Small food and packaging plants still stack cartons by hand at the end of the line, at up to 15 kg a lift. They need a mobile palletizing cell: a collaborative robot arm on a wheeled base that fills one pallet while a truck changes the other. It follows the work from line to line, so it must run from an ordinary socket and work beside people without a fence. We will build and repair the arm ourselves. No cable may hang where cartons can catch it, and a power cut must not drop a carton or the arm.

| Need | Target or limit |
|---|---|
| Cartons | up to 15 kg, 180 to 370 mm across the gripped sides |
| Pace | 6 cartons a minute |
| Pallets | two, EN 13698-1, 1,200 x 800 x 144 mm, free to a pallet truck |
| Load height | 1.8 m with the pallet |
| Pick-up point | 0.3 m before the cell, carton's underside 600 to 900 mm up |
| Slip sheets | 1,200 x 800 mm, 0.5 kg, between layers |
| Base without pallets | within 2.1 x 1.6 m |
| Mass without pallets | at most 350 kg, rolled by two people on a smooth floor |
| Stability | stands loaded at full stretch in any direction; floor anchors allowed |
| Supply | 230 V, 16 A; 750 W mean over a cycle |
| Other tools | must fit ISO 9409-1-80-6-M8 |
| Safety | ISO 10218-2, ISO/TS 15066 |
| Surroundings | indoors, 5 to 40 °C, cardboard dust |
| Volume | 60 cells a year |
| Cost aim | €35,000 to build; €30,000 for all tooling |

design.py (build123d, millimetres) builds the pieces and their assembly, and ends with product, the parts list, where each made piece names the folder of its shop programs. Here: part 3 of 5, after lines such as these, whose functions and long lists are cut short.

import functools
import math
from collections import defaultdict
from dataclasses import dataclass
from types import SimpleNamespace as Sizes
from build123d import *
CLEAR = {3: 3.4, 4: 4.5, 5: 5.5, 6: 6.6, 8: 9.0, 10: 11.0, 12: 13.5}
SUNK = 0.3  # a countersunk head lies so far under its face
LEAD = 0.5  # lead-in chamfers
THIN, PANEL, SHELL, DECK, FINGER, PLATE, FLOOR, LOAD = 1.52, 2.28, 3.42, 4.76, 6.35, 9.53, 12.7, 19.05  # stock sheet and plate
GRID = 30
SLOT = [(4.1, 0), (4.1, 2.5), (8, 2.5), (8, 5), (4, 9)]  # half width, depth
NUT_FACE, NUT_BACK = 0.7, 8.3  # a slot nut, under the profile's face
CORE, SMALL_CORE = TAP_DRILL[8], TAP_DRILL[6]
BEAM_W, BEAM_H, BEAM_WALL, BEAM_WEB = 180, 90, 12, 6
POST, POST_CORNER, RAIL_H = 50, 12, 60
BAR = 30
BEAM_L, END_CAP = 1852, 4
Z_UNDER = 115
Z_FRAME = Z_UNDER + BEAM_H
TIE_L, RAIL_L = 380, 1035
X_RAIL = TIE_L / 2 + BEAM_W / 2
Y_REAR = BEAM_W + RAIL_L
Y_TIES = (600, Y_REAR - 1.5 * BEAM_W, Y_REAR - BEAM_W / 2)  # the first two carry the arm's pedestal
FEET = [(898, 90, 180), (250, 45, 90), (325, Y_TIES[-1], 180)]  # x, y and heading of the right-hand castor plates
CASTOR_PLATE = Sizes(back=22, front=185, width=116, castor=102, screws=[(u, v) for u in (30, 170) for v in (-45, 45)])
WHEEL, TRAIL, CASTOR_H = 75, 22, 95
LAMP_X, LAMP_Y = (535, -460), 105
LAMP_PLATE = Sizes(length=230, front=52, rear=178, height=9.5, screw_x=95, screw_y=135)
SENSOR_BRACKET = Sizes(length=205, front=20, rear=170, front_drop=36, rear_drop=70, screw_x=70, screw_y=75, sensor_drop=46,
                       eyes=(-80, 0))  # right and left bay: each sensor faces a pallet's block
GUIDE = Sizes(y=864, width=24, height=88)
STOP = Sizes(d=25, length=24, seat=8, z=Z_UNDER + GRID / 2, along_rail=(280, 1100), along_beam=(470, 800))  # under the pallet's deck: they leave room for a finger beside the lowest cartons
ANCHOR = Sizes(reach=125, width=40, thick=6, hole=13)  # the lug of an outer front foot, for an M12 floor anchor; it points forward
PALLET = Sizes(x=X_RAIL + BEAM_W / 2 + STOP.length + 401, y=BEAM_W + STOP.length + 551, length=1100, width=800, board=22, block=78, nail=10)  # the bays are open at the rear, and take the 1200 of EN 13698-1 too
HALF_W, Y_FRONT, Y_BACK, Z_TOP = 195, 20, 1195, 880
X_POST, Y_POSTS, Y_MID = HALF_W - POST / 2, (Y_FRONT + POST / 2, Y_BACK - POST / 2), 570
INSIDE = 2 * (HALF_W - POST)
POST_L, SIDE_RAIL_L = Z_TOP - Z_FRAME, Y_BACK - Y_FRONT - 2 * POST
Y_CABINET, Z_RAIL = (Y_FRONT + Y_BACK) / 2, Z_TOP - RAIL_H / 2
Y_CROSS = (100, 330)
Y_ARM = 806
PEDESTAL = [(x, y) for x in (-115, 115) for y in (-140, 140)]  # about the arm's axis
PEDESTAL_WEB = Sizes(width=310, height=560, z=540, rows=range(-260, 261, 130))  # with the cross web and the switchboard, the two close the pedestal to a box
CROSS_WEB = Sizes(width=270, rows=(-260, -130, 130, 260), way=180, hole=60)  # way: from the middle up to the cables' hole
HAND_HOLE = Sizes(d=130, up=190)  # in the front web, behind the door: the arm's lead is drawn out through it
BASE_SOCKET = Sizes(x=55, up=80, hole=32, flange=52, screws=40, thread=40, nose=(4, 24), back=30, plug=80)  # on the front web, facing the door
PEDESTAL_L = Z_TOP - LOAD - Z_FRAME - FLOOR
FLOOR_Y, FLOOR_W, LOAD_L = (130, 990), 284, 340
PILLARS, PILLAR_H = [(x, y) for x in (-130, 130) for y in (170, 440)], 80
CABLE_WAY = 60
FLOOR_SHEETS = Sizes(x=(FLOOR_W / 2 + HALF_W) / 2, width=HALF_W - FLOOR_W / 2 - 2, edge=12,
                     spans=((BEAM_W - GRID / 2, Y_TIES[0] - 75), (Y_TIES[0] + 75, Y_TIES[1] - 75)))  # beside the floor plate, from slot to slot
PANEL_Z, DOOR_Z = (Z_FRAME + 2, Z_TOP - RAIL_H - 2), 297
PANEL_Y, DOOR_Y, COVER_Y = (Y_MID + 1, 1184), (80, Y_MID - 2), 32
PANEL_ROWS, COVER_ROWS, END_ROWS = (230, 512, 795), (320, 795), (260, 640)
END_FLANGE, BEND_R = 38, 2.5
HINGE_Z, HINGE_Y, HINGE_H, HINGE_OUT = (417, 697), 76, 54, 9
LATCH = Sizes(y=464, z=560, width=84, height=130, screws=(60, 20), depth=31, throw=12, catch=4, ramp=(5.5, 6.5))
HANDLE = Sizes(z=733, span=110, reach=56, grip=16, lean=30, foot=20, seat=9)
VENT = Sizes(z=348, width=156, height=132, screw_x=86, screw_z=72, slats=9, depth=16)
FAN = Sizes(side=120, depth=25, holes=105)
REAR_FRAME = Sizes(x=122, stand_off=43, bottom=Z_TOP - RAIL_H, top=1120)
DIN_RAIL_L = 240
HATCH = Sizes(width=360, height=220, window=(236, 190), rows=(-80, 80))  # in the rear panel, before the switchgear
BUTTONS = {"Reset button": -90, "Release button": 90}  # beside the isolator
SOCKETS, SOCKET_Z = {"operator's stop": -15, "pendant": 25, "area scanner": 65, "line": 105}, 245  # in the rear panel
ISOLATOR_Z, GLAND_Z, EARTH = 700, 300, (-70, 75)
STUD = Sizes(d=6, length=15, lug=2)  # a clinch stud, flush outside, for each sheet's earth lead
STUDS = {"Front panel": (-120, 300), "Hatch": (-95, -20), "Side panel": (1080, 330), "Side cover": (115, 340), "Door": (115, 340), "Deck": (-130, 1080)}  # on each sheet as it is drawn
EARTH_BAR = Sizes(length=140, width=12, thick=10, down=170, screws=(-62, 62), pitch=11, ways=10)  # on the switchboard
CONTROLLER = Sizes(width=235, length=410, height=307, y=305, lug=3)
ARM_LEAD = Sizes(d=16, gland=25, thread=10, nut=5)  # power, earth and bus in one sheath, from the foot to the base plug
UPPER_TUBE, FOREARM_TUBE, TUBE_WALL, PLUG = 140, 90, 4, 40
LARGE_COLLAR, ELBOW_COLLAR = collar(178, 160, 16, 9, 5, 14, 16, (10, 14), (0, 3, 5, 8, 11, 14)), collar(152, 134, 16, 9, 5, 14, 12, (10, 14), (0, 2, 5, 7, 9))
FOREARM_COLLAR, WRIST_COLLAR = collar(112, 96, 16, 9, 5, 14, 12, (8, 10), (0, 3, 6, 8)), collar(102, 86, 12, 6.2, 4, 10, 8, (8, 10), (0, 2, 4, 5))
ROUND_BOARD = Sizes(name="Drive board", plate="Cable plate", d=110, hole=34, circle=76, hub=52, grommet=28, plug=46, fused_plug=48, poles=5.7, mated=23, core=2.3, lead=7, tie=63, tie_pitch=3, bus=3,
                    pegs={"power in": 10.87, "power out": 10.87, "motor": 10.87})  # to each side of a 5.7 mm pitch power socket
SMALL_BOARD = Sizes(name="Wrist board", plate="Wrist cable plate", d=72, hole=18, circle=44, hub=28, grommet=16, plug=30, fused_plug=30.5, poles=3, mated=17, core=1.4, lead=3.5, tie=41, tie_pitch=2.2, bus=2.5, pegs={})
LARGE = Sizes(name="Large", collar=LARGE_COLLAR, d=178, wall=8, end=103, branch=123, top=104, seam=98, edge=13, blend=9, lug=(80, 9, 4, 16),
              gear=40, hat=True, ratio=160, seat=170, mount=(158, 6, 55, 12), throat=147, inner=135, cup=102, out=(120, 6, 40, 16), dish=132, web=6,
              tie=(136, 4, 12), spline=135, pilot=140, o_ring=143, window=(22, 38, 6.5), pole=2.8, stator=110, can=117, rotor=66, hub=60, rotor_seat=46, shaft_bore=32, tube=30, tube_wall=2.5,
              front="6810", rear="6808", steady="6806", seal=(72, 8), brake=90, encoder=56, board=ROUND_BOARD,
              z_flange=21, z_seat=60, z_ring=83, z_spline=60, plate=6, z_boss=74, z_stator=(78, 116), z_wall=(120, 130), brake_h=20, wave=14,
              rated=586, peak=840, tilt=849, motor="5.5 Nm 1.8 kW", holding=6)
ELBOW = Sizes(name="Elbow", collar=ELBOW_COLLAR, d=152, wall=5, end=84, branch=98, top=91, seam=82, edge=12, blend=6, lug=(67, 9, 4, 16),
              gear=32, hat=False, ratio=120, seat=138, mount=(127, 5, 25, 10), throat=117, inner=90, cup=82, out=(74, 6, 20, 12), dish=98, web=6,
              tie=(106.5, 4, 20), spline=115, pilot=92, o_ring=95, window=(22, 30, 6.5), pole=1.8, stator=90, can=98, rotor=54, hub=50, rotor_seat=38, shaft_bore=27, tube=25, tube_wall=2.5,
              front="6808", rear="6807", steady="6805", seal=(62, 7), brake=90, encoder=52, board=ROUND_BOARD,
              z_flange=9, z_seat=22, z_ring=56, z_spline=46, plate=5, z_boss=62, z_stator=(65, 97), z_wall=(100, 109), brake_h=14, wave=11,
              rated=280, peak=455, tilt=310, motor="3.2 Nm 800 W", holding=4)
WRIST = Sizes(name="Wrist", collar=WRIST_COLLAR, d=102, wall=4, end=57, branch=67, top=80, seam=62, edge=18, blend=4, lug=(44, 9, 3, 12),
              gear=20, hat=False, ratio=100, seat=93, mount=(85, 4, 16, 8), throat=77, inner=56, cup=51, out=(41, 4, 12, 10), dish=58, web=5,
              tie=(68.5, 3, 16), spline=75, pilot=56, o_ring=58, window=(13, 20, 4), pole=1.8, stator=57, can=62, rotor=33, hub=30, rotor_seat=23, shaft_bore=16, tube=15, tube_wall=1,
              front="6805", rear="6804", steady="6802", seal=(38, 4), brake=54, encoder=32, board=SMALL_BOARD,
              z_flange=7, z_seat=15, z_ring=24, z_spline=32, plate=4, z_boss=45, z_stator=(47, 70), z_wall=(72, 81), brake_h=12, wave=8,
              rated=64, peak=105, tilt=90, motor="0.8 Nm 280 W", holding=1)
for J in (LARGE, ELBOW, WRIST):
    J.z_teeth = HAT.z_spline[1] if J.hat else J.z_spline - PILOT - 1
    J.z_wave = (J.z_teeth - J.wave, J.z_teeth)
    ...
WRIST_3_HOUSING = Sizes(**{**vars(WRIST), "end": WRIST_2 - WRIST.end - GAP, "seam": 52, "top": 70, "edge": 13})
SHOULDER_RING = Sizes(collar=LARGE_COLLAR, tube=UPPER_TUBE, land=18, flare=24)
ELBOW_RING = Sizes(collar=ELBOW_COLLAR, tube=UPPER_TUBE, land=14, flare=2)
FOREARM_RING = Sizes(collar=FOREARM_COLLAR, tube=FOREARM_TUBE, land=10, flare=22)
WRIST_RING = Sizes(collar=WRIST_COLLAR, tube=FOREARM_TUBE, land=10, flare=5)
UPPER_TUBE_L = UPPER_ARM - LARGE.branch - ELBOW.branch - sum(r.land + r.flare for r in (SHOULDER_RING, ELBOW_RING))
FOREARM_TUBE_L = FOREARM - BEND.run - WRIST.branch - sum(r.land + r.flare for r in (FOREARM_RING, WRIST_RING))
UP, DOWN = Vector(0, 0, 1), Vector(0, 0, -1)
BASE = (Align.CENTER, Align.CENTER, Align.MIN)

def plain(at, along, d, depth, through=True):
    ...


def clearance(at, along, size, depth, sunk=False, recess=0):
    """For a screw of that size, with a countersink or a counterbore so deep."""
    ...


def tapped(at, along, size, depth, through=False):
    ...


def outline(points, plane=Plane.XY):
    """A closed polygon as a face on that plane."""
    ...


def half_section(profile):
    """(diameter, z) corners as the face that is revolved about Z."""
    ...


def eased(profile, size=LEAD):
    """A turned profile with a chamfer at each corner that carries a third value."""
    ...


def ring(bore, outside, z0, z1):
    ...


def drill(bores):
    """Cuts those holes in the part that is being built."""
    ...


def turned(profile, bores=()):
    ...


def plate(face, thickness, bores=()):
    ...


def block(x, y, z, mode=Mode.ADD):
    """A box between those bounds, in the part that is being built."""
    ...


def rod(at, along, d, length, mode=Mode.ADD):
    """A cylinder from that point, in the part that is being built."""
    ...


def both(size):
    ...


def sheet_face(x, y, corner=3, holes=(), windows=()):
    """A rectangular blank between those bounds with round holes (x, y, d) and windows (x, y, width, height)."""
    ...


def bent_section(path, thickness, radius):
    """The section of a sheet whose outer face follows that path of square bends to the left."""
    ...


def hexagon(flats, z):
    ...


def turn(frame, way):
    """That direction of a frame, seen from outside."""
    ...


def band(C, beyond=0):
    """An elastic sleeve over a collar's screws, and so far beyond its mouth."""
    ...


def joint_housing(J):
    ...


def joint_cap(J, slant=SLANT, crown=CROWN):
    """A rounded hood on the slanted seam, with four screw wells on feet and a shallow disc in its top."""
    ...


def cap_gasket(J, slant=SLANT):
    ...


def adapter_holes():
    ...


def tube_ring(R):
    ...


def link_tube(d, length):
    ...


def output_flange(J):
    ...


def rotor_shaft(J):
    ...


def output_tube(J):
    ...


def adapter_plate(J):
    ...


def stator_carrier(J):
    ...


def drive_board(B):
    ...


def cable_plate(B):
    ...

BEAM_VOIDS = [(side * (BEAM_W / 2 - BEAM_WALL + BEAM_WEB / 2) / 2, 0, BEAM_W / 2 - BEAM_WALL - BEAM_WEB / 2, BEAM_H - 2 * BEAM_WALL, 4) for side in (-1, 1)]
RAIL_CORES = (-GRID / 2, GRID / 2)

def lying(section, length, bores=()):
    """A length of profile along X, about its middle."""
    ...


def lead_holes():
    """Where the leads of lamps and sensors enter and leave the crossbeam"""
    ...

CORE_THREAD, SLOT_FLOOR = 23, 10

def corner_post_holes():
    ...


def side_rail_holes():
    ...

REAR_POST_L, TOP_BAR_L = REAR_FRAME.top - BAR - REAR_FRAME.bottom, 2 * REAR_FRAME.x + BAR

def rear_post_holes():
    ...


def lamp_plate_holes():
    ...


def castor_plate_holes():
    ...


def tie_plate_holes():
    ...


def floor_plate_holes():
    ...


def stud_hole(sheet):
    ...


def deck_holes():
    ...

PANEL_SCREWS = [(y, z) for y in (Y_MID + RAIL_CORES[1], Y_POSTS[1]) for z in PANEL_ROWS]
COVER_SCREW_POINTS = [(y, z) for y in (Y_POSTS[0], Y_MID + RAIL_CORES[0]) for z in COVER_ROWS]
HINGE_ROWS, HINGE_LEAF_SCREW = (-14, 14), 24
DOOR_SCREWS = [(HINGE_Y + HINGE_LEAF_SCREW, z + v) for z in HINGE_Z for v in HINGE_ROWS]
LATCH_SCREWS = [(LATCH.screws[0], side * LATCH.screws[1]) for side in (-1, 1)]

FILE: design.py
def side_panel_face():
    return sheet_face(PANEL_Y, PANEL_Z, holes=[*((y, z, CLEAR[6]) for y, z in PANEL_SCREWS), stud_hole("Side panel")])


def make_side_panel():
    return plate(side_panel_face(), PANEL)


def side_cover_face():
    """Opposite the door"""
    return sheet_face((COVER_Y, DOOR_Y[1]), (DOOR_Z, PANEL_Z[1]), holes=[*((y, z, CLEAR[6]) for y, z in COVER_SCREW_POINTS), stud_hole("Side cover")])


def make_side_cover():
    return plate(side_cover_face(), PANEL)


SILL_SCREWS = [(y, 251) for y in (Y_POSTS[0], Y_MID + RAIL_CORES[0])]


def sill_face():
    """Under door and side cover"""
    return sheet_face((COVER_Y, DOOR_Y[1]), (PANEL_Z[0], DOOR_Z - 2), holes=[(y, z, CLEAR[6]) for y, z in SILL_SCREWS])


def make_sill():
    return plate(sill_face(), THIN)


def door_face():
    holes = [(y, z, CLEAR[5]) for y, z in DOOR_SCREWS] + [(LATCH.y + y, LATCH.z + z, CLEAR[3]) for y, z in LATCH_SCREWS] + [stud_hole("Door")]
    return sheet_face(DOOR_Y, (DOOR_Z, PANEL_Z[1]), holes=holes, windows=[(LATCH.y, LATCH.z, LATCH.width + 0.6, LATCH.height + 0.6)])


def make_door():
    return plate(door_face(), PANEL)


END_PANEL_PATH = [(-INSIDE / 2, END_FLANGE), (-INSIDE / 2, 0), (INSIDE / 2, 0), (INSIDE / 2, END_FLANGE)]
VENT_SCREWS = [(x * VENT.screw_x, VENT.z + z * VENT.screw_z) for x in (-1, 1) for z in (-1, 1)]
FRONT_OPENINGS = Sizes(holes=[*((x, z, CLEAR[4]) for x, z in VENT_SCREWS), stud_hole("Front panel")], windows=[(0, VENT.z, VENT.width, VENT.height)])
ISOLATOR_SCREWS = (-36, 36)
REAR_OPENINGS = Sizes(holes=[(-80, GLAND_Z, 16.5), (0, PANEL_Z[1] - 20, 10), (-80, GLAND_Z + 70, CLEAR[6]), *((x, ISOLATOR_Z, CLEAR[4]) for x in ISOLATOR_SCREWS),
                             *((x, ISOLATOR_Z, 16.5) for x in BUTTONS.values()), *((x, SOCKET_Z, 12.5) for x in SOCKETS.values())],
                      windows=[(0, ISOLATOR_Z, 50.6, 60.6), (0, PEDESTAL_WEB.z, *HATCH.window), *((30, GLAND_Z + 16 * k, 120, 7) for k in range(7))])


def end_panel_holes():
    return [clearance((side * (INSIDE / 2 - PANEL), POST / 2, z), (side, 0, 0), 6, PANEL) for side in (-1, 1) for z in END_ROWS]


def end_panel(openings):
    """A tray between two corner posts, screwed from inside."""
    with BuildPart() as panel:
        extrude(Pos(Z=PANEL_Z[0]) * bent_section(END_PANEL_PATH, PANEL, BEND_R), PANEL_Z[1] - PANEL_Z[0], dir=UP)
        with BuildSketch(Plane.XZ):
            for x, z, width, height in openings.windows:
                with Locations((x, z)):
                    RectangleRounded(width, height, 3)
        extrude(amount=-PANEL, mode=Mode.SUBTRACT)
        drill(end_panel_holes() + [plain((x, 0, z), (0, 1, 0), d, PANEL) for x, z, d in openings.holes])
    return panel.part


def make_front_panel():
    return end_panel(FRONT_OPENINGS)


def make_rear_panel():
    return end_panel(REAR_OPENINGS)


HATCH_SCREWS = [(side * X_POST, z) for side in (-1, 1) for z in HATCH.rows]


def hatch_face():
    return sheet_face(both(HATCH.width), both(HATCH.height), 6, [*((x, z, CLEAR[6]) for x, z in HATCH_SCREWS), stud_hole("Hatch")])


def make_hatch():
    return plate(hatch_face(), PANEL)


def sensor_bracket_path():
    S = SENSOR_BRACKET
    return [(S.rear, -S.rear_drop), (S.rear, 0), (S.front, 0), (S.front, -S.front_drop)]


def sensor_bracket_holes():
    S = SENSOR_BRACKET
    return ([clearance((side * S.screw_x, S.screw_y, -PANEL), UP, 6, PANEL) for side in (-1, 1)]
            + [plain((x, S.rear, -S.sensor_drop), (0, -1, 0), 12.5, PANEL) for x in S.eyes] + [plain((0, S.front, -22), (0, 1, 0), 10, PANEL)])


def make_sensor_bracket():
    return lying(bent_section(sensor_bracket_path(), PANEL, BEND_R), SENSOR_BRACKET.length, sensor_bracket_holes())


def pallet_guide_face():
    return sheet_face(both(GUIDE.width), both(GUIDE.height))


def pallet_guide_holes():
    return [clearance((0, side * GRID, FINGER), DOWN, 6, FINGER, sunk=True) for side in (-1, 1)]


def make_pallet_guide():
    return plate(pallet_guide_face(), FINGER, pallet_guide_holes())


def shelf_face():
    return sheet_face(both(FLOOR_W), (CONTROLLER.y - CONTROLLER.length / 2 - 5, CONTROLLER.y + CONTROLLER.length / 2 + 5), 6, [(x, y, CLEAR[6]) for x, y in PILLARS])


def make_shelf():
    return plate(shelf_face(), PANEL)


CROSS_WEB_SCREWS = [(x, z) for x in (PEDESTAL[0][0], PEDESTAL[-1][0]) for z in CROSS_WEB.rows]
DIN_SCREWS = (-80, 80)


def web_face(holes):
    return sheet_face(both(CROSS_WEB.width), both(PEDESTAL_WEB.height), 6, [*((x, z, CLEAR[6]) for x, z in CROSS_WEB_SCREWS), *holes])


def base_socket_holes():
    return [clearance((x, y, 4), DOWN, 4, 4) for x in both(BASE_SOCKET.screws) for y in both(BASE_SOCKET.screws)]


def cross_web_face():
    """The pedestal's front web"""
    S = BASE_SOCKET
    return web_face([(0, HAND_HOLE.up, HAND_HOLE.d), (S.x, S.up, S.hole + 0.5), *((S.x + b.at.X, S.up + b.at.Y, b.d) for b in base_socket_holes())])


def make_cross_web():
    return plate(cross_web_face(), PANEL)


def switchboard_face():
    """The pedestal's rear web"""
    return web_face([(0, CROSS_WEB.way, CROSS_WEB.hole), *((x, 0, CLEAR[4]) for x in DIN_SCREWS), *((x, -EARTH_BAR.down, CLEAR[4]) for x in EARTH_BAR.screws)])


def make_switchboard():
    return plate(switchboard_face(), PANEL)


WEB_SCREWS = [(y, z) for y in (PEDESTAL[0][1], PEDESTAL[-1][1]) for z in PEDESTAL_WEB.rows]


def pedestal_web_face():
    return sheet_face(both(PEDESTAL_WEB.width), both(PEDESTAL_WEB.height), 6, [(y, z, CLEAR[6]) for y, z in WEB_SCREWS])


def make_pedestal_web():
    return plate(pedestal_web_face(), PANEL)


FILTER_H, FILTER_GRIP, FAN_WALL = 6, 28, 3
LOUVRE_H = VENT.depth + FILTER_H + FAN_WALL + 7
FAN_SCREWS = [(x * FAN.holes / 2, y * FAN.holes / 2) for x in (-1, 1) for y in (-1, 1)]


def make_louvre():
    """Slats behind the front panel's window, a pocket for the filter mat, and the fan's seat. It stands on z = 0; y is up in the cabinet."""
    V, z_wall = VENT, VENT.depth + FILTER_H
    corners = [(x, z - V.z) for x, z in VENT_SCREWS]
    with BuildPart() as louvre:
        extrude(sheet_face(both(2 * V.screw_x + 12), both(2 * V.screw_z + 12), 6), 3, dir=UP)
        block(both(V.width + 6), both(V.height + 6), (0, z_wall + FAN_WALL))
        for x, y in corners:
            rod((x, y, 0), UP, 10, 14)
        with BuildSketch(Plane.XY.offset(z_wall + FAN_WALL)):
            RectangleRounded(FAN.side, FAN.side, 4)
        extrude(amount=LOUVRE_H - z_wall - FAN_WALL)
        block(both(V.width), both(V.height), (0, z_wall), Mode.SUBTRACT)
        block(both(V.width), (0, V.height), (V.depth, z_wall), Mode.SUBTRACT)
        pitch = V.height / V.slats
        for k in range(V.slats):
            y = -V.height / 2 + pitch * k + 1.5
            extrude(outline([(y, 0), (y + 2.5, 0), (y + 11.5, V.depth), (y + 9, V.depth)], Plane.YZ), V.width / 2 + 1, both=True)
        drill([plain((0, 0, z_wall), UP, FAN.side - 6, LOUVRE_H)] + [plain((x, y, 0), UP, 3.3, 14) for x, y in corners] + [plain((x, y, z_wall), UP, 3.3, LOUVRE_H) for x, y in FAN_SCREWS])
    return louvre.part


# ======================================================================== Frame and cabinet: bought parts
def slot_nut(size):
    """A roll-in nut, thin enough to pass the slot's mouth on edge; its spring ball keeps it where it is put. z = 0 is the profile's face, x runs along the slot."""
    side = [(3.9, -NUT_FACE), (3.9, -2.5), (6.8, -2.5), (6.8, -4), (3.6, -NUT_BACK)]
    with BuildPart() as nut_body:
        add(lying(outline([*side, *[(-u, v) for u, v in side[::-1]]]), 16, [plain((0, 0, 0), DOWN, size, 9)]))
        with Locations(Plane((5.6, 0, -NUT_BACK), z_dir=DOWN)):
            Cone(1.5, 0.6, SLOT[-1][1] - NUT_BACK, align=BASE)
    return nut_body.part


def make_pallet_stop():
    return turned([(0, 0), (STOP.d, 0), (STOP.d, STOP.length, 2), (0, STOP.length)], [stop_hole()])


def stop_hole():
    return clearance((0, 0, STOP.length), DOWN, 6, STOP.length, recess=STOP.length - STOP.seat)

def make_end_cap():
    with BuildPart() as cap:
        extrude(sheet_face(both(BEAM_W), both(BEAM_H), 2), END_CAP, dir=UP)
        with BuildSketch():
            for x, y, w, h, r in BEAM_VOIDS:
                with Locations((x, y)):
                    RectangleRounded(w + 0.06, h + 0.06, r)
                    RectangleRounded(w - 4, h - 4, r - 2, mode=Mode.SUBTRACT)
        extrude(amount=-10)
    return cap.part


def make_bar_cap():
    with BuildPart() as cap:
        extrude(sheet_face(both(BAR), both(BAR), 2), 3, dir=UP)
        rod((0, 0, 0), DOWN, SMALL_CORE + 0.08, 10)
    return cap.part


GUSSET, GUSSET_WALL, GUSSET_SCREW = 36, 4, 24


def gusset_holes():
    return [clearance((GUSSET_SCREW, 0, GUSSET_WALL), DOWN, 6, GUSSET_WALL), clearance((GUSSET_WALL, 0, GUSSET_SCREW), (-1, 0, 0), 6, GUSSET_WALL)]


def make_gusset():
    with BuildPart() as gusset:
        extrude(outline([(0, 0), (GUSSET, 0), (GUSSET, GUSSET_WALL), (GUSSET_WALL, GUSSET), (0, GUSSET)], Plane.XZ), 14, both=True)
        block((GUSSET_WALL, GUSSET), both(22), (GUSSET_WALL, GUSSET), Mode.SUBTRACT)
        drill(gusset_holes())
    return gusset.part


FOOT_STEM = (30, Z_UNDER + 14)


def make_levelling_foot():
    with BuildPart() as foot:
        revolve(half_section(eased([(0, 0), (60, 0, 1), (60, 9, 2), (30, 15), (22, 20), (16, 20), (16, FOOT_STEM[1], 1), (0, FOOT_STEM[1])])), Axis.Z)
        extrude(hexagon(24, 20), FOOT_STEM[0] - 20)
    return foot.part


def make_anchor_foot():
    with BuildPart() as foot:
        add(make_levelling_foot())
        extrude(sheet_face(both(ANCHOR.width), (0, ANCHOR.reach + ANCHOR.width / 2), 12, [(0, ANCHOR.reach, ANCHOR.hole)]), ANCHOR.thick, dir=UP)
    return foot.part


def make_castor_head():
    """The stem, the upper race and the king pin."""
    return turned([(0, 12), (12, 12), (12, 0), (62, 0), (62, -6, 2), (14, -6), (14, -14.2), (22, -14.2), (22, -17), (0, -17)])


Z_AXLE = WHEEL / 2 - CASTOR_H


def make_castor_fork():
    with BuildPart() as fork:
        with BuildSketch(Plane.XZ):
            add(outline([(-34, -8), (32, -8), (32, -16), (-TRAIL + 11, Z_AXLE - 5), (-TRAIL - 12, Z_AXLE)]))
            with Locations((-TRAIL, Z_AXLE)):
                Circle(12)
        extrude(amount=21, both=True)
        block((-60, 60), both(34), (-14, -CASTOR_H), Mode.SUBTRACT)
        rod((0, 0, -6.1), DOWN, 58, 7.9)
        rod((0, 0, 0), DOWN, 14.1, 15, Mode.SUBTRACT)
        rod((-TRAIL, -24, Z_AXLE), (0, 1, 0), 10, 48)
    return fork.part


def make_castor_wheel():
    return turned([(10.1, -16.8), (22, -16.8), (22, -9), (WHEEL - 20, -9), (WHEEL - 18, -15), (WHEEL, -15, 3), (WHEEL, 15, 3), (WHEEL - 18, 15), (WHEEL - 20, 9), (22, 9), (22, 16.8), (10.1, 16.8)])


def handle_holes():
    return [clearance((side * HANDLE.span / 2, 0, HANDLE.reach), DOWN, 6, HANDLE.reach, recess=HANDLE.reach - HANDLE.seat) for side in (-1, 1)]


def make_handle():
    """An inclined bow: the grip leans away from the cabinet's middle."""
    H = HANDLE
    bow = Plane.XZ.rotated((-H.lean, 0, 0))
    with BuildPart() as handle:
        with BuildSketch(bow):
            RectangleRounded(H.span + H.grip, 2 * H.reach, 20)
            RectangleRounded(H.span - H.grip, 2 * (H.reach - 12), 8, mode=Mode.SUBTRACT)
        extrude(amount=H.grip / 2, both=True)
        fillet(handle.edges().filter_by(bow), 4)
        split(bisect_by=Plane.XY, keep=Keep.TOP)
        with GridLocations(H.span, 0, 2, 1):
            Cylinder(H.foot / 2, H.seat, align=(Align.CENTER, Align.CENTER, Align.MIN))
        drill(handle_holes())
    return handle.part


KNUCKLE = 14


def post_leaf_holes():
    return [clearance((6 - HINGE_OUT, Y_POSTS[0] - HINGE_Y, z), (-1, 0, 0), 6, 6, sunk=True) for z in HINGE_ROWS]


def make_post_leaf():
    with BuildPart() as leaf:
        block((-HINGE_OUT, 6 - HINGE_OUT), (-41, -2), both(HINGE_H))
        rod((0, 0, -HINGE_H / 2), UP, KNUCKLE, HINGE_H)
        block(both(20), (-KNUCKLE / 2 - 1, 10), both(18.2), Mode.SUBTRACT)
        rod((0, 0, -HINGE_H / 2), UP, 6, HINGE_H)
        drill(post_leaf_holes())
    return leaf.part


def door_leaf_holes():
    return [tapped((PANEL - HINGE_OUT, HINGE_LEAF_SCREW, z), (1, 0, 0), 5, 6.5, through=True) for z in HINGE_ROWS]


def make_door_leaf():
    x = (PANEL - HINGE_OUT, PANEL - HINGE_OUT + 6.5)
    with BuildPart() as leaf:
        block(x, (KNUCKLE / 2 + 1, 36), both(HINGE_H))
        block(x, (2, 10), both(18))
        rod((0, 0, -9), UP, KNUCKLE, 18)
        drill([plain((0, 0, -9), UP, 6.1, 18), *door_leaf_holes()])
    return leaf.part


# The latch lies as the door's sheet does: z = 0 is the door's outer face. Its bolt enters the middle post's slot.
BOLT_Z, BOLT_TIP, PADDLE = -PANEL - POST / 2, Y_MID - RAIL_H / 2 + LATCH.catch - LATCH.y, (-4, 16)


def latch_holes():
    return [tapped((x, y, -PANEL), DOWN, 3, 5, through=True) for x, y in LATCH_SCREWS]


def make_latch_case():
    with BuildPart() as case:
        extrude(Pos(Z=3) * sheet_face(both(LATCH.width), both(LATCH.height), 3), -LATCH.depth - 6, dir=UP)
        extrude(Pos(Z=-PANEL) * sheet_face((-LATCH.width / 2 - 6, LATCH.screws[0] + 6), both(LATCH.height + 12), 5), -5, dir=UP)
        block((PADDLE[0] - LATCH.throw, PADDLE[1]), both(84), (BOLT_Z - 3.6, 5), Mode.SUBTRACT)
        block((0, 60), both(30.2), (BOLT_Z - 3.6, BOLT_Z + 3.6), Mode.SUBTRACT)
        drill(latch_holes())
    return case.part


def make_latch_bolt():
    """Its ramp is wider than it overlaps the post, so that a push shuts the door."""
    across, rise = LATCH.ramp
    with BuildPart() as bolt:
        extrude(outline([(PADDLE[0], BOLT_Z - 3.5), (BOLT_TIP - across, BOLT_Z - 3.5), (BOLT_TIP, BOLT_Z - 3.5 + rise), (BOLT_TIP, BOLT_Z + 3.5), (PADDLE[0], BOLT_Z + 3.5)], Plane.XZ), 15, both=True)
        block(PADDLE, both(83.8), (BOLT_Z - 3.5, -6))
    return bolt.part


def make_filter_mat():
    """It stands out of its pocket, to be drawn by hand through the door."""
    return plate(sheet_face(both(VENT.width - 1), (-VENT.height / 2, VENT.height / 2 + FILTER_GRIP), 1), FILTER_H)


def make_fan_frame():
    with BuildPart() as frame:
        extrude(sheet_face(both(FAN.side), both(FAN.side), 4, [(0, 0, FAN.side - 4), *((x, y, CLEAR[4]) for x, y in FAN_SCREWS)]), FAN.depth, dir=UP)
        for x, y in ((both(FAN.side - 2), both(5)), (both(5), both(FAN.side - 2))):
            block(x, y, (FAN.depth - 3, FAN.depth))
        revolve(half_section([(0, 6), (14, 6), (14, 8), (8, 8), (8, FAN.depth - 4), (42, FAN.depth - 4), (42, FAN.depth), (0, FAN.depth)]), Axis.Z)
    return frame.part


def make_fan_wheel():
    with BuildPart() as wheel:
        revolve(half_section([(0, 2), (42, 2), (42, FAN.depth - 4.1), (8.06, FAN.depth - 4.1), (8.06, 8.1), (14.2, 8.1), (14.2, 5.9), (0, 5.9)]), Axis.Z)
        for k in range(7):
            with Locations(Rot(Z=360 * k / 7) * Pos(37, 0, 11.5) * Rot(X=40)):
                Box(38, 22, 1.5)
    return wheel.part


def controller_holes():
    return [clearance((x, y - CONTROLLER.y, CONTROLLER.lug), DOWN, 6, CONTROLLER.lug) for x, y in PILLARS]


def make_controller():
    C = CONTROLLER
    with BuildPart() as case:
        block(both(C.width), both(C.length), (0, C.height))
        fillet(case.edges().filter_by(Axis.Y).group_by(Axis.Z)[-1], 10)
        block(both(FLOOR_W - 2), both(C.length - 80), (0, C.lug))
        drill(controller_holes())
    return case.part


def din_rail_holes():
    return [clearance((x, 0, 1), DOWN, 4, 1) for x in DIN_SCREWS]


def make_din_rail():
    """EN 60715, 35 x 7.5"""
    side = [(13.5, 0), (13.5, 6.5), (17.5, 6.5), (17.5, 7.5), (12.5, 7.5), (12.5, 1)]
    return lying(outline([*side, *[(-u, v) for u, v in side[::-1]]]), DIN_RAIL_L, din_rail_holes())


RAIL_GEAR = {"Terminal block": (24, 60, 45), "Circuit breaker": (36, 85, 75), "Contactor": (45, 77, 90), "Safety relay": (22.5, 99, 112), "Rail supply": (40, 125, 113)}  # width, height, depth


def rail_gear(name):
    """A case whose foot clips round the rail's lips."""
    width, height, depth = RAIL_GEAR[name]
    side = [(14, 4), (height / 2, 4), (height / 2, 0.65 * depth), (22.5, 0.65 * depth), (22.5, depth)]
    foot = [(-14, 6.5), (-17.5, 6.5), (-17.5, 7.5), (17.5, 7.5), (17.5, 6.5), (14, 6.5)]
    return lying(outline([*side, *[(-u, v) for u, v in side[::-1]], *foot]), width)


def isolator_holes():
    return [clearance((x, 0, 5), DOWN, 4, 5) for x in ISOLATOR_SCREWS]


def make_isolator():
    with BuildPart() as switch:
        extrude(sheet_face(both(88), both(72), 5), 5, dir=UP)
        extrude(sheet_face(both(50), both(60), 3), -55, dir=UP)
        revolve(half_section([(0, -4.1), (14.2, -4.1), (14.2, 0.1), (10.1, 0.1), (10.1, 5), (0, 5)]), Axis.Z, mode=Mode.SUBTRACT)
        drill(isolator_holes())
    return switch.part


def make_isolator_knob():
    with BuildPart() as knob:
        revolve(half_section(eased([(0, -4), (14, -4), (14, 0), (10, 0), (10, 5.1), (54, 5.1), (54, 14, 2), (0, 14)])), Axis.Z)
        block(both(12), both(48), (14, 30))
    return knob.part


def make_fan_guard():
    with BuildSketch() as guard:
        add(sheet_face(both(FAN.side), both(FAN.side), 4, [(0, 0, FAN.side - 4), *((x, y, CLEAR[4]) for x, y in FAN_SCREWS)]))
        with GridLocations(6, 0, 19, 1):
            Rectangle(2, FAN.side - 2)
    return plate(guard.face(), 1)


def make_earth_lug():
    with BuildPart() as lug:
        revolve(half_section(ring(6.4, 12, 0, STUD.lug)), Axis.Z)
        block((5, 14), both(5), (0, STUD.lug))
        rod((12, 0, 2.5), (1, 0, 0), 5, 10)
    return lug.part


def make_earth_stud():
    return turned([(0, 0), (STUD.d, 0), (STUD.d, STUD.length, 0.6), (0, STUD.length)])


def earth_bar_holes():
    return [clearance((x, 0, EARTH_BAR.thick), DOWN, 4, EARTH_BAR.thick) for x in EARTH_BAR.screws]


def make_earth_bar():
    return plate(sheet_face(both(EARTH_BAR.length), both(EARTH_BAR.width), 1), EARTH_BAR.thick, earth_bar_holes())


def make_base_socket():
    S = BASE_SOCKET
    with BuildPart() as socket:
        add(turned([(0, -S.back), (S.hole, -S.back, 1), (S.hole, 0), (S.thread, 0), (S.thread, S.nose[1], 1), (0, S.nose[1])]))
        extrude(sheet_face(both(S.flange), both(S.flange), 5), 4, dir=UP)
        drill(base_socket_holes())
    return socket.part


def make_base_plug():
    """It lies as its socket does, and its ring screws onto the socket's nose, up to the flange"""
    S, (start, end) = BASE_SOCKET, BASE_SOCKET.nose
    return turned([(S.thread, start), (S.thread + 8, start, 1), (S.thread + 8, end + 8, 1), (S.thread - 2, end + 8), (S.thread - 2, S.plug - 18), (ARM_LEAD.d + 10, S.plug - 12),
                   (ARM_LEAD.d + 10, S.plug, 2), (0, S.plug), (0, end + 3), (S.thread, end + 3)])


def make_lead_bush():
    """From under the load plate up through deck and base ring. The base plug passes it"""
    top = 2 * LOAD + DECK
    return turned([(CABLE_WAY - 6, -3, 1.4), (CABLE_WAY + 6, -3), (CABLE_WAY + 6, 0), (CABLE_WAY, 0), (CABLE_WAY, LOAD - 1), (CABLE_WAY - 1, LOAD - 1), (CABLE_WAY - 1, top, LEAD), (CABLE_WAY - 6, top, 1.4)])


def make_panel_grommet():
    return turned([(5.5, -PANEL - 1.5), (13, -PANEL - 1.5), (13, -PANEL), (10, -PANEL), (10, 0), (15, 0), (15, 1.5), (5.5, 1.5)])


def web_grommet(d):
    return turned([(d - 6, -1.5), (d + 3, -1.5), (d + 3, 0), (d, 0), (d, PANEL), (d + 6, PANEL), (d + 6, PANEL + 1.5), (d - 6, PANEL + 1.5)])


def make_panel_button():
    return turned([(0, -30), (14, -30), (14, -14), (16, -14), (16, 0), (24, 0), (24, 6, 1), (18, 6), (18, 9, 1), (0, 9)])


def make_panel_socket():
    return turned([(0, -18), (9, -18), (9, -12), (12, -12), (12, 0), (18, 0), (18, 4), (14, 4), (14, 14, 0.5), (9, 14), (9, 6), (0, 6)])


def make_cable_gland():
    with BuildPart() as gland:
        revolve(half_section([(9, -8), (16, -8), (16, 0), (15.2, 3.5), (15.2, 5.5), (21.2, 5.5), (21.2, 20), (15.2, 25), (9, 25)]), Axis.Z)
        extrude(hexagon(19, 0), 3.5)
        rod((0, 0, -8), UP, 9, 33, Mode.SUBTRACT)
    return gland.part


def stop_box_holes():
    return [clearance((side * 46, 0, 3), DOWN, 6, 3) for side in (-1, 1)]


def make_stop_box():
    with BuildPart() as box:
        extrude(sheet_face(both(68), both(68), 8), 50, dir=UP)
        block(both(112), both(24), (0, 3))
        drill([*stop_box_holes(), plain((0, 0, 50), DOWN, 22, 10, through=True)])
    return box.part


def make_stop_button():
    return turned([(0, 40), (22, 40), (22, 60), (40, 60), (40, 70, 4), (0, 72)])


def make_lamp_base():
    return turned([(7, -9), (12, -9), (12, 0), (46, 0), (46, 8, 1), (38, 10), (38, 22, 1), (28, 22), (28, 16), (7, 16)])


def make_lamp_lens():
    return turned([(0, 16), (28, 16), (28, 29), (24, 33), (14, 35.5), (0, 36)])


def make_pallet_sensor():
    return turned([(0, -40), (8, -40), (8, -32), (12, -32), (12, 0), (18, 0), (18, 8, 1), (0, 8)])


def make_deck_washer():
    """DIN 6340"""
    return turned(ring(8.4, 23, 0, 4))


def make_pallet():
    """A four-way block pallet with the boards and blocks of EN 13698-1."""
    P = PALLET
    x_edge, y_edge, wide, narrow = P.width / 2, P.length / 2, 145, 100
    with BuildPart() as pallet:
        rows = [(-y_edge, wide - y_edge), both(wide), (y_edge - wide, y_edge)]
        for x in [(-x_edge, narrow - x_edge), both(wide), (x_edge - narrow, x_edge)]:
            block(x, both(P.length), (0, P.board))
            for y in rows:
                block(x, y, (P.board, P.board + P.block))
        z = P.board + P.block
        for y in rows:
            block(both(P.width), y, (z, z + P.board))
        between = (x_edge - wide + wide / 2) / 2
        for x, width in [(0, wide), *((side * between, narrow) for side in (-1, 1)), *((side * (x_edge - wide / 2), wide) for side in (-1, 1))]:
            block((x - width / 2, x + width / 2), both(P.length), (z + P.board, z + 2 * P.board))
            with Locations([(x, sum(y) / 2, z + 2 * P.board) for y in rows]), GridLocations(width / 2, wide / 2, 2, 2):  # nail heads, driven just under the face
                Cylinder(P.nail / 2, 2, mode=Mode.SUBTRACT)
        chamfer([e for e in pallet.edges().filter_by(Axis.Z) if abs(e.center().X) > x_edge - 1 and abs(e.center().Y) > y_edge - 1], 17)
    return pallet.part


# ======================================================================== The arm's pieces in their sizes
def make_large_housing():
    return joint_housing(LARGE)


def make_large_rotor_shaft():
    return rotor_shaft(LARGE)


def make_large_output_tube():
    return output_tube(LARGE)


def make_large_adapter_plate():
    return adapter_plate(LARGE)


def make_large_stator_carrier():
    return stator_carrier(LARGE)


def make_cable_plate():
    return cable_plate(ROUND_BOARD)


def make_drive_board():
    return drive_board(ROUND_BOARD)


def make_large_output_flange():
    return output_flange(LARGE)


def make_elbow_housing():
    return joint_housing(ELBOW)


def make_elbow_rotor_shaft():
    return rotor_shaft(ELBOW)


def make_elbow_output_tube():
    return output_tube(ELBOW)


def make_elbow_adapter_plate():
    return adapter_plate(ELBOW)


def make_elbow_stator_carrier():
    return stator_carrier(ELBOW)


def make_elbow_output_flange():
    return output_flange(ELBOW)


def make_wrist_housing():
    return joint_housing(WRIST)


def make_wrist_rotor_shaft():
    return rotor_shaft(WRIST)


def make_wrist_output_tube():
    return output_tube(WRIST)


def make_wrist_adapter_plate():
    return adapter_plate(WRIST)


def make_wrist_stator_carrier():
    return stator_carrier(WRIST)


def make_wrist_cable_plate():
    return cable_plate(SMALL_BOARD)


def make_wrist_board():
    return drive_board(SMALL_BOARD)


def make_wrist_output_flange():
    return output_flange(WRIST)


def make_large_band():
    return band(LARGE_COLLAR)


def make_upper_arm_tube():
    return link_tube(UPPER_TUBE, UPPER_TUBE_L)


def make_shoulder_ring():
    return tube_ring(SHOULDER_RING)


def make_elbow_ring():
    return tube_ring(ELBOW_RING)


def make_wide_shoulder_band():
    return band(LARGE_COLLAR, SHOULDER_RING.land)


def make_wide_elbow_band():
    return band(ELBOW_COLLAR, ELBOW_RING.land)


def make_elbow_band():
    return band(ELBOW_COLLAR)


def make_forearm_tube():
    return link_tube(FOREARM_TUBE, FOREARM_TUBE_L)


def make_forearm_ring():
    return tube_ring(FOREARM_RING)


def make_wrist_ring():
    return tube_ring(WRIST_RING)


def make_wide_forearm_band():
    return band(FOREARM_COLLAR, FOREARM_RING.land)


def make_wide_wrist_band():
    return band(WRIST_COLLAR, WRIST_RING.land)


def make_wrist_band():
    return band(WRIST_COLLAR)


def make_white_wrist_band():
    return band(WRIST_COLLAR)


def make_large_gasket():
    return cap_gasket(LARGE)


def make_large_cap():
    return joint_cap(LARGE)


def make_elbow_gasket():
    return cap_gasket(ELBOW)


def make_elbow_cap():
    return joint_cap(ELBOW)


def make_wrist_gasket():
    return cap_gasket(WRIST)


def make_wrist_cap():
    return joint_cap(WRIST)


def make_third_wrist_gasket():
    return cap_gasket(WRIST_3_HOUSING, 0)


def make_third_wrist_cap():
    return joint_cap(WRIST_3_HOUSING, 0, 0)


# ======================================================================== Where each copy goes, and in what order
places, bodies, nuts_in, bonds = defaultdict(list), defaultdict(list), {}, {}
joins, joints, couples, drives, stops, cables = [], [], [], [], [], []
SCREWS = {"Cap screw": "ISO4762 M", "Countersunk screw": "ISO10642 M", "Button screw": "ISO7380 M"}
EAST, WEST, NORTH, SOUTH = Vector(1, 0, 0), Vector(-1, 0, 0), Vector(0, 1, 0), Vector(0, -1, 0)
HERE = Location()


def frame(origin, x, z):
    return Plane(origin, x_dir=x, z_dir=z).location


def point(place, at=(0, 0, 0)):
    return (place * Pos(Vector(at))).position


def put(piece, place, body="frame"):
    places[piece].append(place)
    bodies[body].append(f"{piece}-{len(places[piece])}")
    return bodies[body][-1]


def last(piece):
    return f"{piece}-{len(places[piece])}"


def copies(piece, shape):
    return [place * shape for place in places[piece]]


def step(names, way=None, travel=0, place=HERE):
    """Those copies come in from that direction of a frame."""
    names = [names] if isinstance(names, str) else names
    return {"put": names, "from": turn(place, way), "travel": travel} if way is not None else {"put": names}


def group(name, steps, way=None, travel=0, place=HERE):
    return [{"group": name, "steps": steps}, step("@" + name, way, travel, place)]


def fasten(kind, size, length, bores, place=HERE, body="frame", beyond=2):
    """A screw in each of those holes: one step for each direction."""
    steps = {}
    for b in bores:
        seat = b.at + b.along * (SUNK if b.sink else b.counterbore[1] if b.counterbore else 0)
        name = put(f"{kind} {'' if kind == 'Tapping screw' else 'M'}{size}x{length}", place * Plane(seat, z_dir=-b.along).location, body)
        travel = length + beyond + (b.counterbore[1] if b.counterbore else 0)
        steps.setdefault(tuple(round(v, 3) + 0 for v in b.along), step([], -b.along, travel, place))["put"].append(name)
    return list(steps.values())


def profile(piece, place, axis, length, way=None, travel=0):
    """A slot profile, into which its nuts are slid on the bench. Gives its name and its steps."""
    name = put(piece, place)
    steps = [step(name)]
    nuts_in[name] = (steps, turn(place, axis), length)
    return name, group(name + " with nuts", steps, way, travel)


def slot_screws(host, kind, size, length, bores, place=HERE):
    """Screws through those holes into nuts in the host's slots; host may be a list, one for each hole."""
    for b, name in zip(bores, [host] * len(bores) if isinstance(host, str) else host):
        steps, axis, travel = nuts_in[name]
        if len(steps) == 1:
            steps.append(step([], axis, travel))
        steps[1]["put"].append(put(f"Slot nut M{size}", frame(point(place, b.at + b.along * b.depth), axis, -turn(place, b.along))))
    return fasten(kind, size, length, bores, place)


def nuts_behind(size, xs, place):
    """A nut under that frame's z = 0 at each x."""
    return step([put(f"Hex nut M{size}", place * Pos(X=x) * Rot(X=180)) for x in xs], DOWN, 12, place)


def lay_lug(name, place, body="frame"):
    bonds[name] = (body, place)
    return put("Earth lug", place, body)


def lug_end(name):
    """The station at which the earth lead leaves that lug."""
    body, place = bonds[name]
    return body, HERE, point(place, (22, 0, 2.5)), turn(place, EAST)


def lay_stud(name, place, thickness, sheet, body="frame"):
    """A sheet's earth stud, with lug and nut on a patch that is masked in anodising. place: in the far face, z toward the lug and x along its lead."""
    stud, seat = put("Earth stud", place, body), place * Pos(0, 0, thickness)
    joins.append([stud, sheet, "press"])
    return [step(stud, DOWN, STUD.length + 2, place), step(lay_lug(name, seat, body), UP, STUD.length, place), step(put("Hex nut M6", seat * Pos(0, 0, STUD.lug), body), UP, STUD.length, place)]


def cable(d, finish, *stations):
    """Each station: a body, a frame, and a point and heading in that frame."""
    cables.append({"d": d, "finish": finish, "through": [[body, point(place, at), turn(place, way).normalized()] for body, place, at, way in stations]})


def lead(d, finish, *stations, body="frame", place=HERE):
    cable(d, finish, *[(body, place, at, way) for at, way in stations])


def hinge(name, on, moves, place, **more):
    joints.append({"name": name, "type": "hinge", "on": on, "moves": moves, "at": place.position, "axis": turn(place, UP), **more})


def lay_base():
    """Crossbeam, rails and ties on their plates, castors and feet. Gives the steps and the profiles by name."""
    z = Z_UNDER + BEAM_H / 2
    beam, steps = profile("Crossbeam", Pos(0, BEAM_W / 2, z), EAST, BEAM_L)
    rails, ties = {}, []
    for b in lead_holes():
        sleeve = put("Beam bush", Pos(0, BEAM_W / 2, z) * Plane(b.at, z_dir=-b.along).location)
        steps.append(step(sleeve, -b.along, BEAM_WALL + 5))
        joins.append([sleeve, beam, "press"])
    for side in (1, -1):
        rails[side], more = profile("Base rail", Pos(side * X_RAIL, BEAM_W + RAIL_L / 2, z) * Rot(Z=90), EAST, RAIL_L, NORTH, 30)
        steps += more
    for y in Y_TIES:
        tie, more = profile("Cross tie", Pos(0, y, z) * Rot(Z=180 * (y == Y_TIES[0])), EAST, TIE_L, UP, 100)
        ties, steps = [*ties, tie], steps + more
    for side in (1, -1):
        for k, (x, y, heading) in enumerate(FEET):
            place = Pos(side * x, y, Z_UNDER - FLOOR) * Rot(Z=heading if side > 0 else 180 - heading)
            hosts = [[beam] * 4, [beam, beam, rails[side], rails[side]], [rails[side], rails[side], ties[-1], ties[-1]]][k]
            steps += [step(put("Castor plate", place), DOWN, 20), *slot_screws(hosts, "Cap screw", 6, 20, castor_plate_holes()[:4], place)]
            foot = [step(put("Anchor foot" if k == 0 else "Levelling foot", Pos(side * x, y, 0) * Rot(Z=180))), step(put("Lock nut M16", place * Pos(0, 0, -8)), UP, 40)]
            number, head = len(places["Castor head"]) + 1, place * Pos(CASTOR_PLATE.castor, 0, 0)
            axle = head * Pos(-TRAIL, 0, Z_AXLE) * Rot(X=90)
            steps += group(f"foot {number}", foot, DOWN, 40)
            steps.append(step([put("Castor head", head), put("Castor fork", head, f"fork {number}"), put("Castor wheel", axle, f"wheel {number}")], DOWN, 15))
            hinge(f"castor {number}", "frame", f"fork {number}", head)
            hinge(f"castor wheel {number}", f"fork {number}", f"wheel {number}", axle)
        for y, tie in zip(Y_TIES[:-1], ties):
            place = Pos(side * TIE_L / 2, y, Z_UNDER - PLATE) * Rot(Z=0 if side > 0 else 180)
            steps += [step(put("Tie plate", place), DOWN, 20), *slot_screws([tie] * 2 + [rails[side]] * 2, "Cap screw", 6, 16, tie_plate_holes(), place)]
        for host, place in [*((rails[side], frame((side * (X_RAIL + BEAM_W / 2), y, STOP.z), UP, EAST * side)) for y in STOP.along_rail),
                            *((beam, frame((side * x, BEAM_W, STOP.z), UP, NORTH)) for x in STOP.along_beam)]:
            steps += [step(put("Pallet stop", place), UP, 10, place), *slot_screws(host, "Cap screw", 6, 16, [stop_hole()], place)]
        for place in (frame((side * BEAM_L / 2, BEAM_W / 2, z), NORTH, EAST * side), frame((side * X_RAIL, Y_REAR, z), EAST, NORTH)):
            steps.append(step(put("End cap", place), UP, 15, place))
        joins.extend([[f"End cap-{len(places['End cap']) - k}", host, "press"] for k, host in enumerate((rails[side], beam))])
        place = frame((side * (X_RAIL + BEAM_W / 2), GUIDE.y, z), NORTH * side, EAST * side)
        steps += [step(put("Pallet guide", place), UP, 10, place), *slot_screws(rails[side], "Countersunk screw", 6, 12, pallet_guide_holes(), place)]
    for x, u in zip(LAMP_X, SENSOR_BRACKET.eyes):
        place, lamp = Pos(x, 0, Z_FRAME), Pos(x, LAMP_Y, Z_FRAME + LAMP_PLATE.height)
        steps += [step(put("Lamp plate", place), UP, 20), *slot_screws(beam, "Countersunk screw", 6, 16, lamp_plate_holes()[:2], place), step([put("Lamp base", lamp), put("Lamp lens", lamp)], UP, 15)]
        place, S = Pos(x, 0, Z_UNDER), SENSOR_BRACKET
        eye = place * frame((u, S.rear, -S.sensor_drop), EAST, NORTH)
        sensor = [step(put("Sensor bracket", place)), step(put("Pallet sensor", eye), NORTH, 45), step(put("Sensor nut", eye * Pos(0, 0, -PANEL - 6)), SOUTH, 45)]
        steps += [*group(f"bay sensor {len(places['Pallet sensor'])}", sensor, DOWN, 20), *slot_screws(beam, "Button screw", 6, 10, sensor_bracket_holes()[:2], place)]
    return steps, beam, ties


def post_bolt(x, y):
    return clearance((x, y, Z_FRAME - BEAM_WALL), UP, 8, BEAM_WALL)


def lay_posts():
    """The six posts, bolted from below through the frame. Corner posts are keyed by side and end."""
    steps, posts, middles = [], {}, {}
    for k, (side, end) in enumerate([(1, 0), (1, 1), (-1, 1), (-1, 0)]):
        place = Pos(side * X_POST, Y_POSTS[end], Z_FRAME) * Rot(Z=90 * k)
        name, more = profile("Corner post", place, UP, POST_L, UP, 30)
        posts[side, end] = Sizes(name=name, place=place)
        steps += more + fasten("Cap screw", 8, 30, [post_bolt(side * X_POST, Y_POSTS[end])])
    for side in (1, -1):
        middles[side], more = profile("Middle post", frame((side * X_POST, Y_MID, Z_FRAME + (POST_L - RAIL_H) / 2), UP, NORTH), EAST, POST_L, UP, 30)
        steps += more + fasten("Cap screw", 8, 30, [post_bolt(side * X_POST, Y_MID + v) for v in RAIL_CORES])
    return steps, posts, middles


def web_place(side):
    """The pedestal's front (-1) or rear (1) web."""
    return frame((0, Y_ARM + side * (PEDESTAL[-1][1] + POST / 2), PEDESTAL_WEB.z), WEST * side, NORTH * side)


def base_socket_place():
    return web_place(-1) * Pos(BASE_SOCKET.x, BASE_SOCKET.up, PANEL)


def lay_pedestal(beam, ties):
    """The floor plate with the arm's four posts, the webs and the switchboard on them, and the controller on its shelf."""
    floor, z = Pos(0, 0, Z_FRAME), Z_FRAME + FLOOR
    steps, columns = [step(put("Floor plate", floor))], []
    for x, y in PEDESTAL:
        place = Pos(x, Y_ARM + y, z)
        name, more = profile("Pedestal post", place, UP, PEDESTAL_L, UP, 30)
        columns, steps = [*columns, name], steps + more
    steps += fasten("Countersunk screw", 8, 30, floor_plate_holes()["pedestal"], floor)
    for side, near, far in ((-1, *columns[:2]), (1, *columns[2:])):
        web = frame((side * (PEDESTAL[-1][0] + POST / 2), Y_ARM, PEDESTAL_WEB.z), NORTH * side, EAST * side)
        screws = [clearance((u, v, PANEL), DOWN, 6, PANEL) for u, v in WEB_SCREWS]
        steps += [step(put("Pedestal web", web), UP, 20, web), *slot_screws([far if b.at.X * side > 0 else near for b in screws], "Button screw", 6, 10, screws, web)]
    front, board, socket = web_place(-1), web_place(1), base_socket_place()
    screws, rows = [clearance((x, v, PANEL), DOWN, 6, PANEL) for x, v in CROSS_WEB_SCREWS], len(CROSS_WEB.rows)
    rail_place = board * Pos(0, 0, PANEL)
    rail = put("DIN rail", rail_place)
    bench = [step(put("Switchboard", board)), step(rail, NORTH, 20), *fasten("Button screw", 4, 8, din_rail_holes(), rail_place), nuts_behind(4, DIN_SCREWS, board)]
    bar = rail_place * Pos(Y=-EARTH_BAR.down)
    bench += [step(put("Earth bar", bar), NORTH, 10), *fasten("Cap screw", 4, 16, earth_bar_holes(), bar), nuts_behind(4, EARTH_BAR.screws, bar * Pos(Z=-PANEL))]
    steps += group("switchboard", bench, NORTH, 20) + slot_screws([columns[3]] * rows + [columns[1]] * rows, "Button screw", 6, 10, screws, board)
    bench = [step(put("Cross web", front)), step(put("Base socket", socket), SOUTH, 40), *fasten("Button screw", 4, 12, base_socket_holes(), socket),
             *(nuts_behind(4, both(BASE_SOCKET.screws), socket * Pos(0, y, -PANEL)) for y in both(BASE_SOCKET.screws))]
    steps += group("cross web", bench, SOUTH, 40) + slot_screws([columns[0]] * rows + [columns[2]] * rows, "Button screw", 6, 10, screws, front)
    for web, place, piece, up in (("Cross web-1", front, "Hand hole trim", HAND_HOLE.up), ("Switchboard-1", board, "Web grommet", CROSS_WEB.way)):
        eye = put(piece, place * Pos(0, up, 0))
        steps.append(step(eye, UP, 8, place))
        joins.append([eye, web, "press"])
    x, gear = -106, {}
    for piece in ("Terminal block", "Circuit breaker", "Contactor", "Contactor", "Safety relay", "Rail supply"):
        name = put(piece, rail_place * Pos(x + RAIL_GEAR[piece][0] / 2, 0, 0))
        gear[name], x = places[piece][-1], x + RAIL_GEAR[piece][0] + 1
        steps.append(step(name, EAST, DIN_RAIL_L, rail_place))
        joins.append([name, rail, "clamp"])
    steps = group("pedestal", steps, UP, 800) + slot_screws([beam, ties[0], ties[0], ties[1], ties[1]] * 2, "Cap screw", 6, 20, floor_plate_holes()["frame"], floor)
    for side in (1, -1):
        place = Pos(side * FLOOR_SHEETS.x, 0, Z_FRAME)
        for piece, hosts, span in zip(("Front floor sheet", "Rear floor sheet"), ([beam, ties[0]], [ties[0], ties[1]]), FLOOR_SHEETS.spans):
            steps += [step(put(piece, place), UP, 20), *slot_screws(hosts, "Button screw", 6, 10, [clearance((0, y, THIN), DOWN, 6, THIN) for y in span], place)]
    lug = Pos(*EARTH, Z_FRAME) * Rot(Z=90)
    steps += [step(lay_lug("crossbeam", lug), UP, 10), *slot_screws(beam, "Button screw", 6, 10, [clearance((0, 0, 2), DOWN, 6, 2)], lug)]
    shelf = Pos(0, 0, z + PILLAR_H)
    controller = shelf * Pos(0, CONTROLLER.y, PANEL)
    steps += [step([put("Shelf pillar", Pos(x, y, z)) for x, y in PILLARS], UP, 15), step(put("Shelf", shelf), UP, 620), step(put("Controller", controller), UP, 620)]
    return steps + fasten("Cap screw", 6, 16, controller_holes(), controller), gear

def lay_top(posts):
    """Side and cross rails, load plate, deck, base ring and adapter."""
    steps, sides, ends = [], {}, []
    for side in (1, -1):
        place = Pos(side * X_POST, Y_CABINET, Z_RAIL) * Rot(Z=90)
        sides[side], more = profile("Side rail", place, EAST, SIDE_RAIL_L, UP, 80)
        steps += more + fasten("Cap screw", 8, 70, side_rail_holes()[-2:], place)
    steps.append(step([put("Cross rail", Pos(0, y, Z_RAIL)) for y in (Y_POSTS[0], *Y_CROSS)], UP, 80))
    rear, more = profile("Cross rail", Pos(0, Y_POSTS[1], Z_RAIL), EAST, INSIDE, UP, 80)
    steps += more
    for post in posts.values():
        steps += fasten("Cap screw", 8, 60, corner_post_holes()[1:], post.place)
    steps += fasten("Cap screw", 8, 60, [clearance((side * HALF_W, y, Z_RAIL + v), WEST * side, 8, POST, recess=SLOT_FLOOR) for side in (1, -1) for y in Y_CROSS for v in RAIL_CORES])
    deck, z = Pos(0, 0, Z_TOP), Z_TOP + DECK
    bench = [step(put("Deck", deck)), *lay_stud("deck", frame((*STUDS["Deck"], z), SOUTH, DOWN), DECK, "Deck-1")]
    under = Pos(0, Y_ARM, Z_TOP - LOAD)
    steps += group("load plate", [step(put("Load plate", under)), step(put("Lead bush", under), DOWN, 50)], UP, 40)
    joins.append(["Lead bush-1", "Load plate-1", "press"])
    steps += [*group("deck", bench, UP, 30), *slot_screws([sides[-1]] * 3 + [sides[1]] * 3, "Countersunk screw", 5, 12, deck_holes(), deck)]
    steps += [step([put("Deck washer", Pos(x, Y_ARM + y, z)) for x, y in PEDESTAL], UP, 10), *fasten("Cap screw", 8, 45, [clearance((x, Y_ARM + y, z + 4), DOWN, 8, 4) for x, y in PEDESTAL])]
    adapter = Pos(0, Y_ARM, z + LOAD)
    steps += [step(put("Base ring", Pos(0, Y_ARM, z)), UP, 25), step(put("Adapter", adapter), UP, 20)]
    steps += fasten("Cap screw", 12, 60, adapter_holes()[:6], adapter)
    F, y, bars = REAR_FRAME, Y_BACK + REAR_FRAME.stand_off + BAR / 2, {}
    for side in (1, -1):
        place = Pos(side * F.x, y, F.bottom)
        steps.append(step([put("Stand off", frame((side * F.x, Y_BACK, Z_RAIL + v), EAST, NORTH)) for v in RAIL_CORES], NORTH, 10))
        bars[side], more = profile("Rear post", place, UP, REAR_POST_L, NORTH, 10)
        steps += more + slot_screws(rear, "Cap screw", 6, 70, [clearance(b.at, b.along, 6, BAR + F.stand_off, recess=SLOT_FLOOR) for b in rear_post_holes()], place)
    top, more = profile("Top bar", Pos(0, y, F.top - BAR / 2), EAST, TOP_BAR_L, UP, 20)
    steps += more
    for side in (1, -1):
        place = frame((side * (F.x - BAR / 2), y, F.top - BAR), WEST * side, DOWN)
        steps += [step(put("Gusset", place), DOWN, 20), *slot_screws([top, bars[side]], "Button screw", 6, 12, gusset_holes(), place)]
        cap = put("Bar cap", frame((side * TOP_BAR_L / 2, y, F.top - BAR / 2), NORTH, EAST * side))
        steps.append(step(cap, EAST * side, 15))
        joins.append([cap, top, "press"])
    box = frame((0, y + BAR / 2, F.top - BAR / 2), EAST, NORTH)
    return steps + [step([put("Stop box", box), put("Stop button", box)], NORTH, 10), *slot_screws(top, "Button screw", 6, 10, stop_box_holes(), box)]


def lay_end_panels(posts):
    front, rear = Pos(0, Y_FRONT, 0), Pos(0, Y_BACK, 0) * Rot(Z=180)
    louvre = front * frame((0, PANEL, VENT.z), WEST, NORTH)
    fan = louvre * Pos(0, 0, LOUVRE_H)
    x, z = STUDS["Front panel"]
    vent = [step(put("Louvre", louvre)), step(put("Filter mat", louvre * Pos(0, 0, VENT.depth)), UP, 150), step([put("Fan frame", fan), put("Fan wheel", fan, "fan")], NORTH, 10),
            step(put("Fan guard", fan * Pos(0, 0, FAN.depth)), NORTH, 10), *fasten("Tapping screw", 4.2, 35, [plain((x, y, FAN.depth + 1), DOWN, CLEAR[4], FAN.depth) for x, y in FAN_SCREWS], fan), step(put("Front panel", front), SOUTH, 10),
            *fasten("Tapping screw", 4.2, 13, [plain((x, 0, z), NORTH, CLEAR[4], PANEL) for x, z in VENT_SCREWS], front), *lay_stud("front panel", frame((x, Y_FRONT, z), DOWN, NORTH), PANEL, "Front panel-1")]
    joins.append(["Filter mat-1", "Louvre-1", "rests"])
    hinge("fan", "frame", "fan", fan)
    drives.append({"joint": "fan", "by": ["Fan frame-1", "Fan wheel-1"], "rated": 0.01, "peak": 0.02, "speed": 15000, "brake": False})
    switch, gland, eye, stud = (rear * frame((x, 0, z), EAST, SOUTH) for x, z, *_ in REAR_OPENINGS.windows[:1] + REAR_OPENINGS.holes[:3])
    mains = [step(put("Rear panel", rear)), step([put("Isolator", switch), put("Isolator knob", switch, "isolator")], NORTH, 60), *fasten("Button screw", 4, 12, isolator_holes(), switch),
             nuts_behind(4, ISOLATOR_SCREWS, switch * Pos(Z=-PANEL)), *fasten("Button screw", 6, 12, [clearance((0, 0, 0), DOWN, 6, PANEL)], stud),
             step(lay_lug("rear panel", stud * frame((0, 0, -PANEL), NORTH, DOWN)), SOUTH, 15), nuts_behind(6, [0], stud * Pos(Z=-PANEL - STUD.lug)),
             step(put("Cable gland", gland), NORTH, 15), step(put("Gland nut", gland * Pos(0, 0, -PANEL - 8)), SOUTH, 15), step(put("Panel grommet", eye), NORTH, 8)]
    for piece, nut_name, nut_h, x, z in [*((name, "Button nut", 8, x, ISOLATOR_Z) for name, x in BUTTONS.items()), *(("Panel socket", "Socket nut", 6, x, SOCKET_Z) for x in SOCKETS.values())]:
        place = rear * frame((x, 0, z), EAST, SOUTH)
        mains += [step(put(piece, place), NORTH, 35), step(put(nut_name, place * Pos(0, 0, -PANEL - nut_h)), SOUTH, 35)]
    joins.append(["Panel grommet-1", "Rear panel-1", "press"])
    hinge("isolator", "frame", "isolator", switch, range=[0, 90], holds_by=["Isolator knob-1", "Isolator-1"])
    steps = group("front panel", vent, SOUTH, 80) + slot_screws([posts[-1, 0].name] * 2 + [posts[1, 0].name] * 2, "Button screw", 6, 10, end_panel_holes(), front)
    return steps + group("rear panel", mains, NORTH, 80) + slot_screws([posts[1, 1].name] * 2 + [posts[-1, 1].name] * 2, "Button screw", 6, 10, end_panel_holes(), rear)
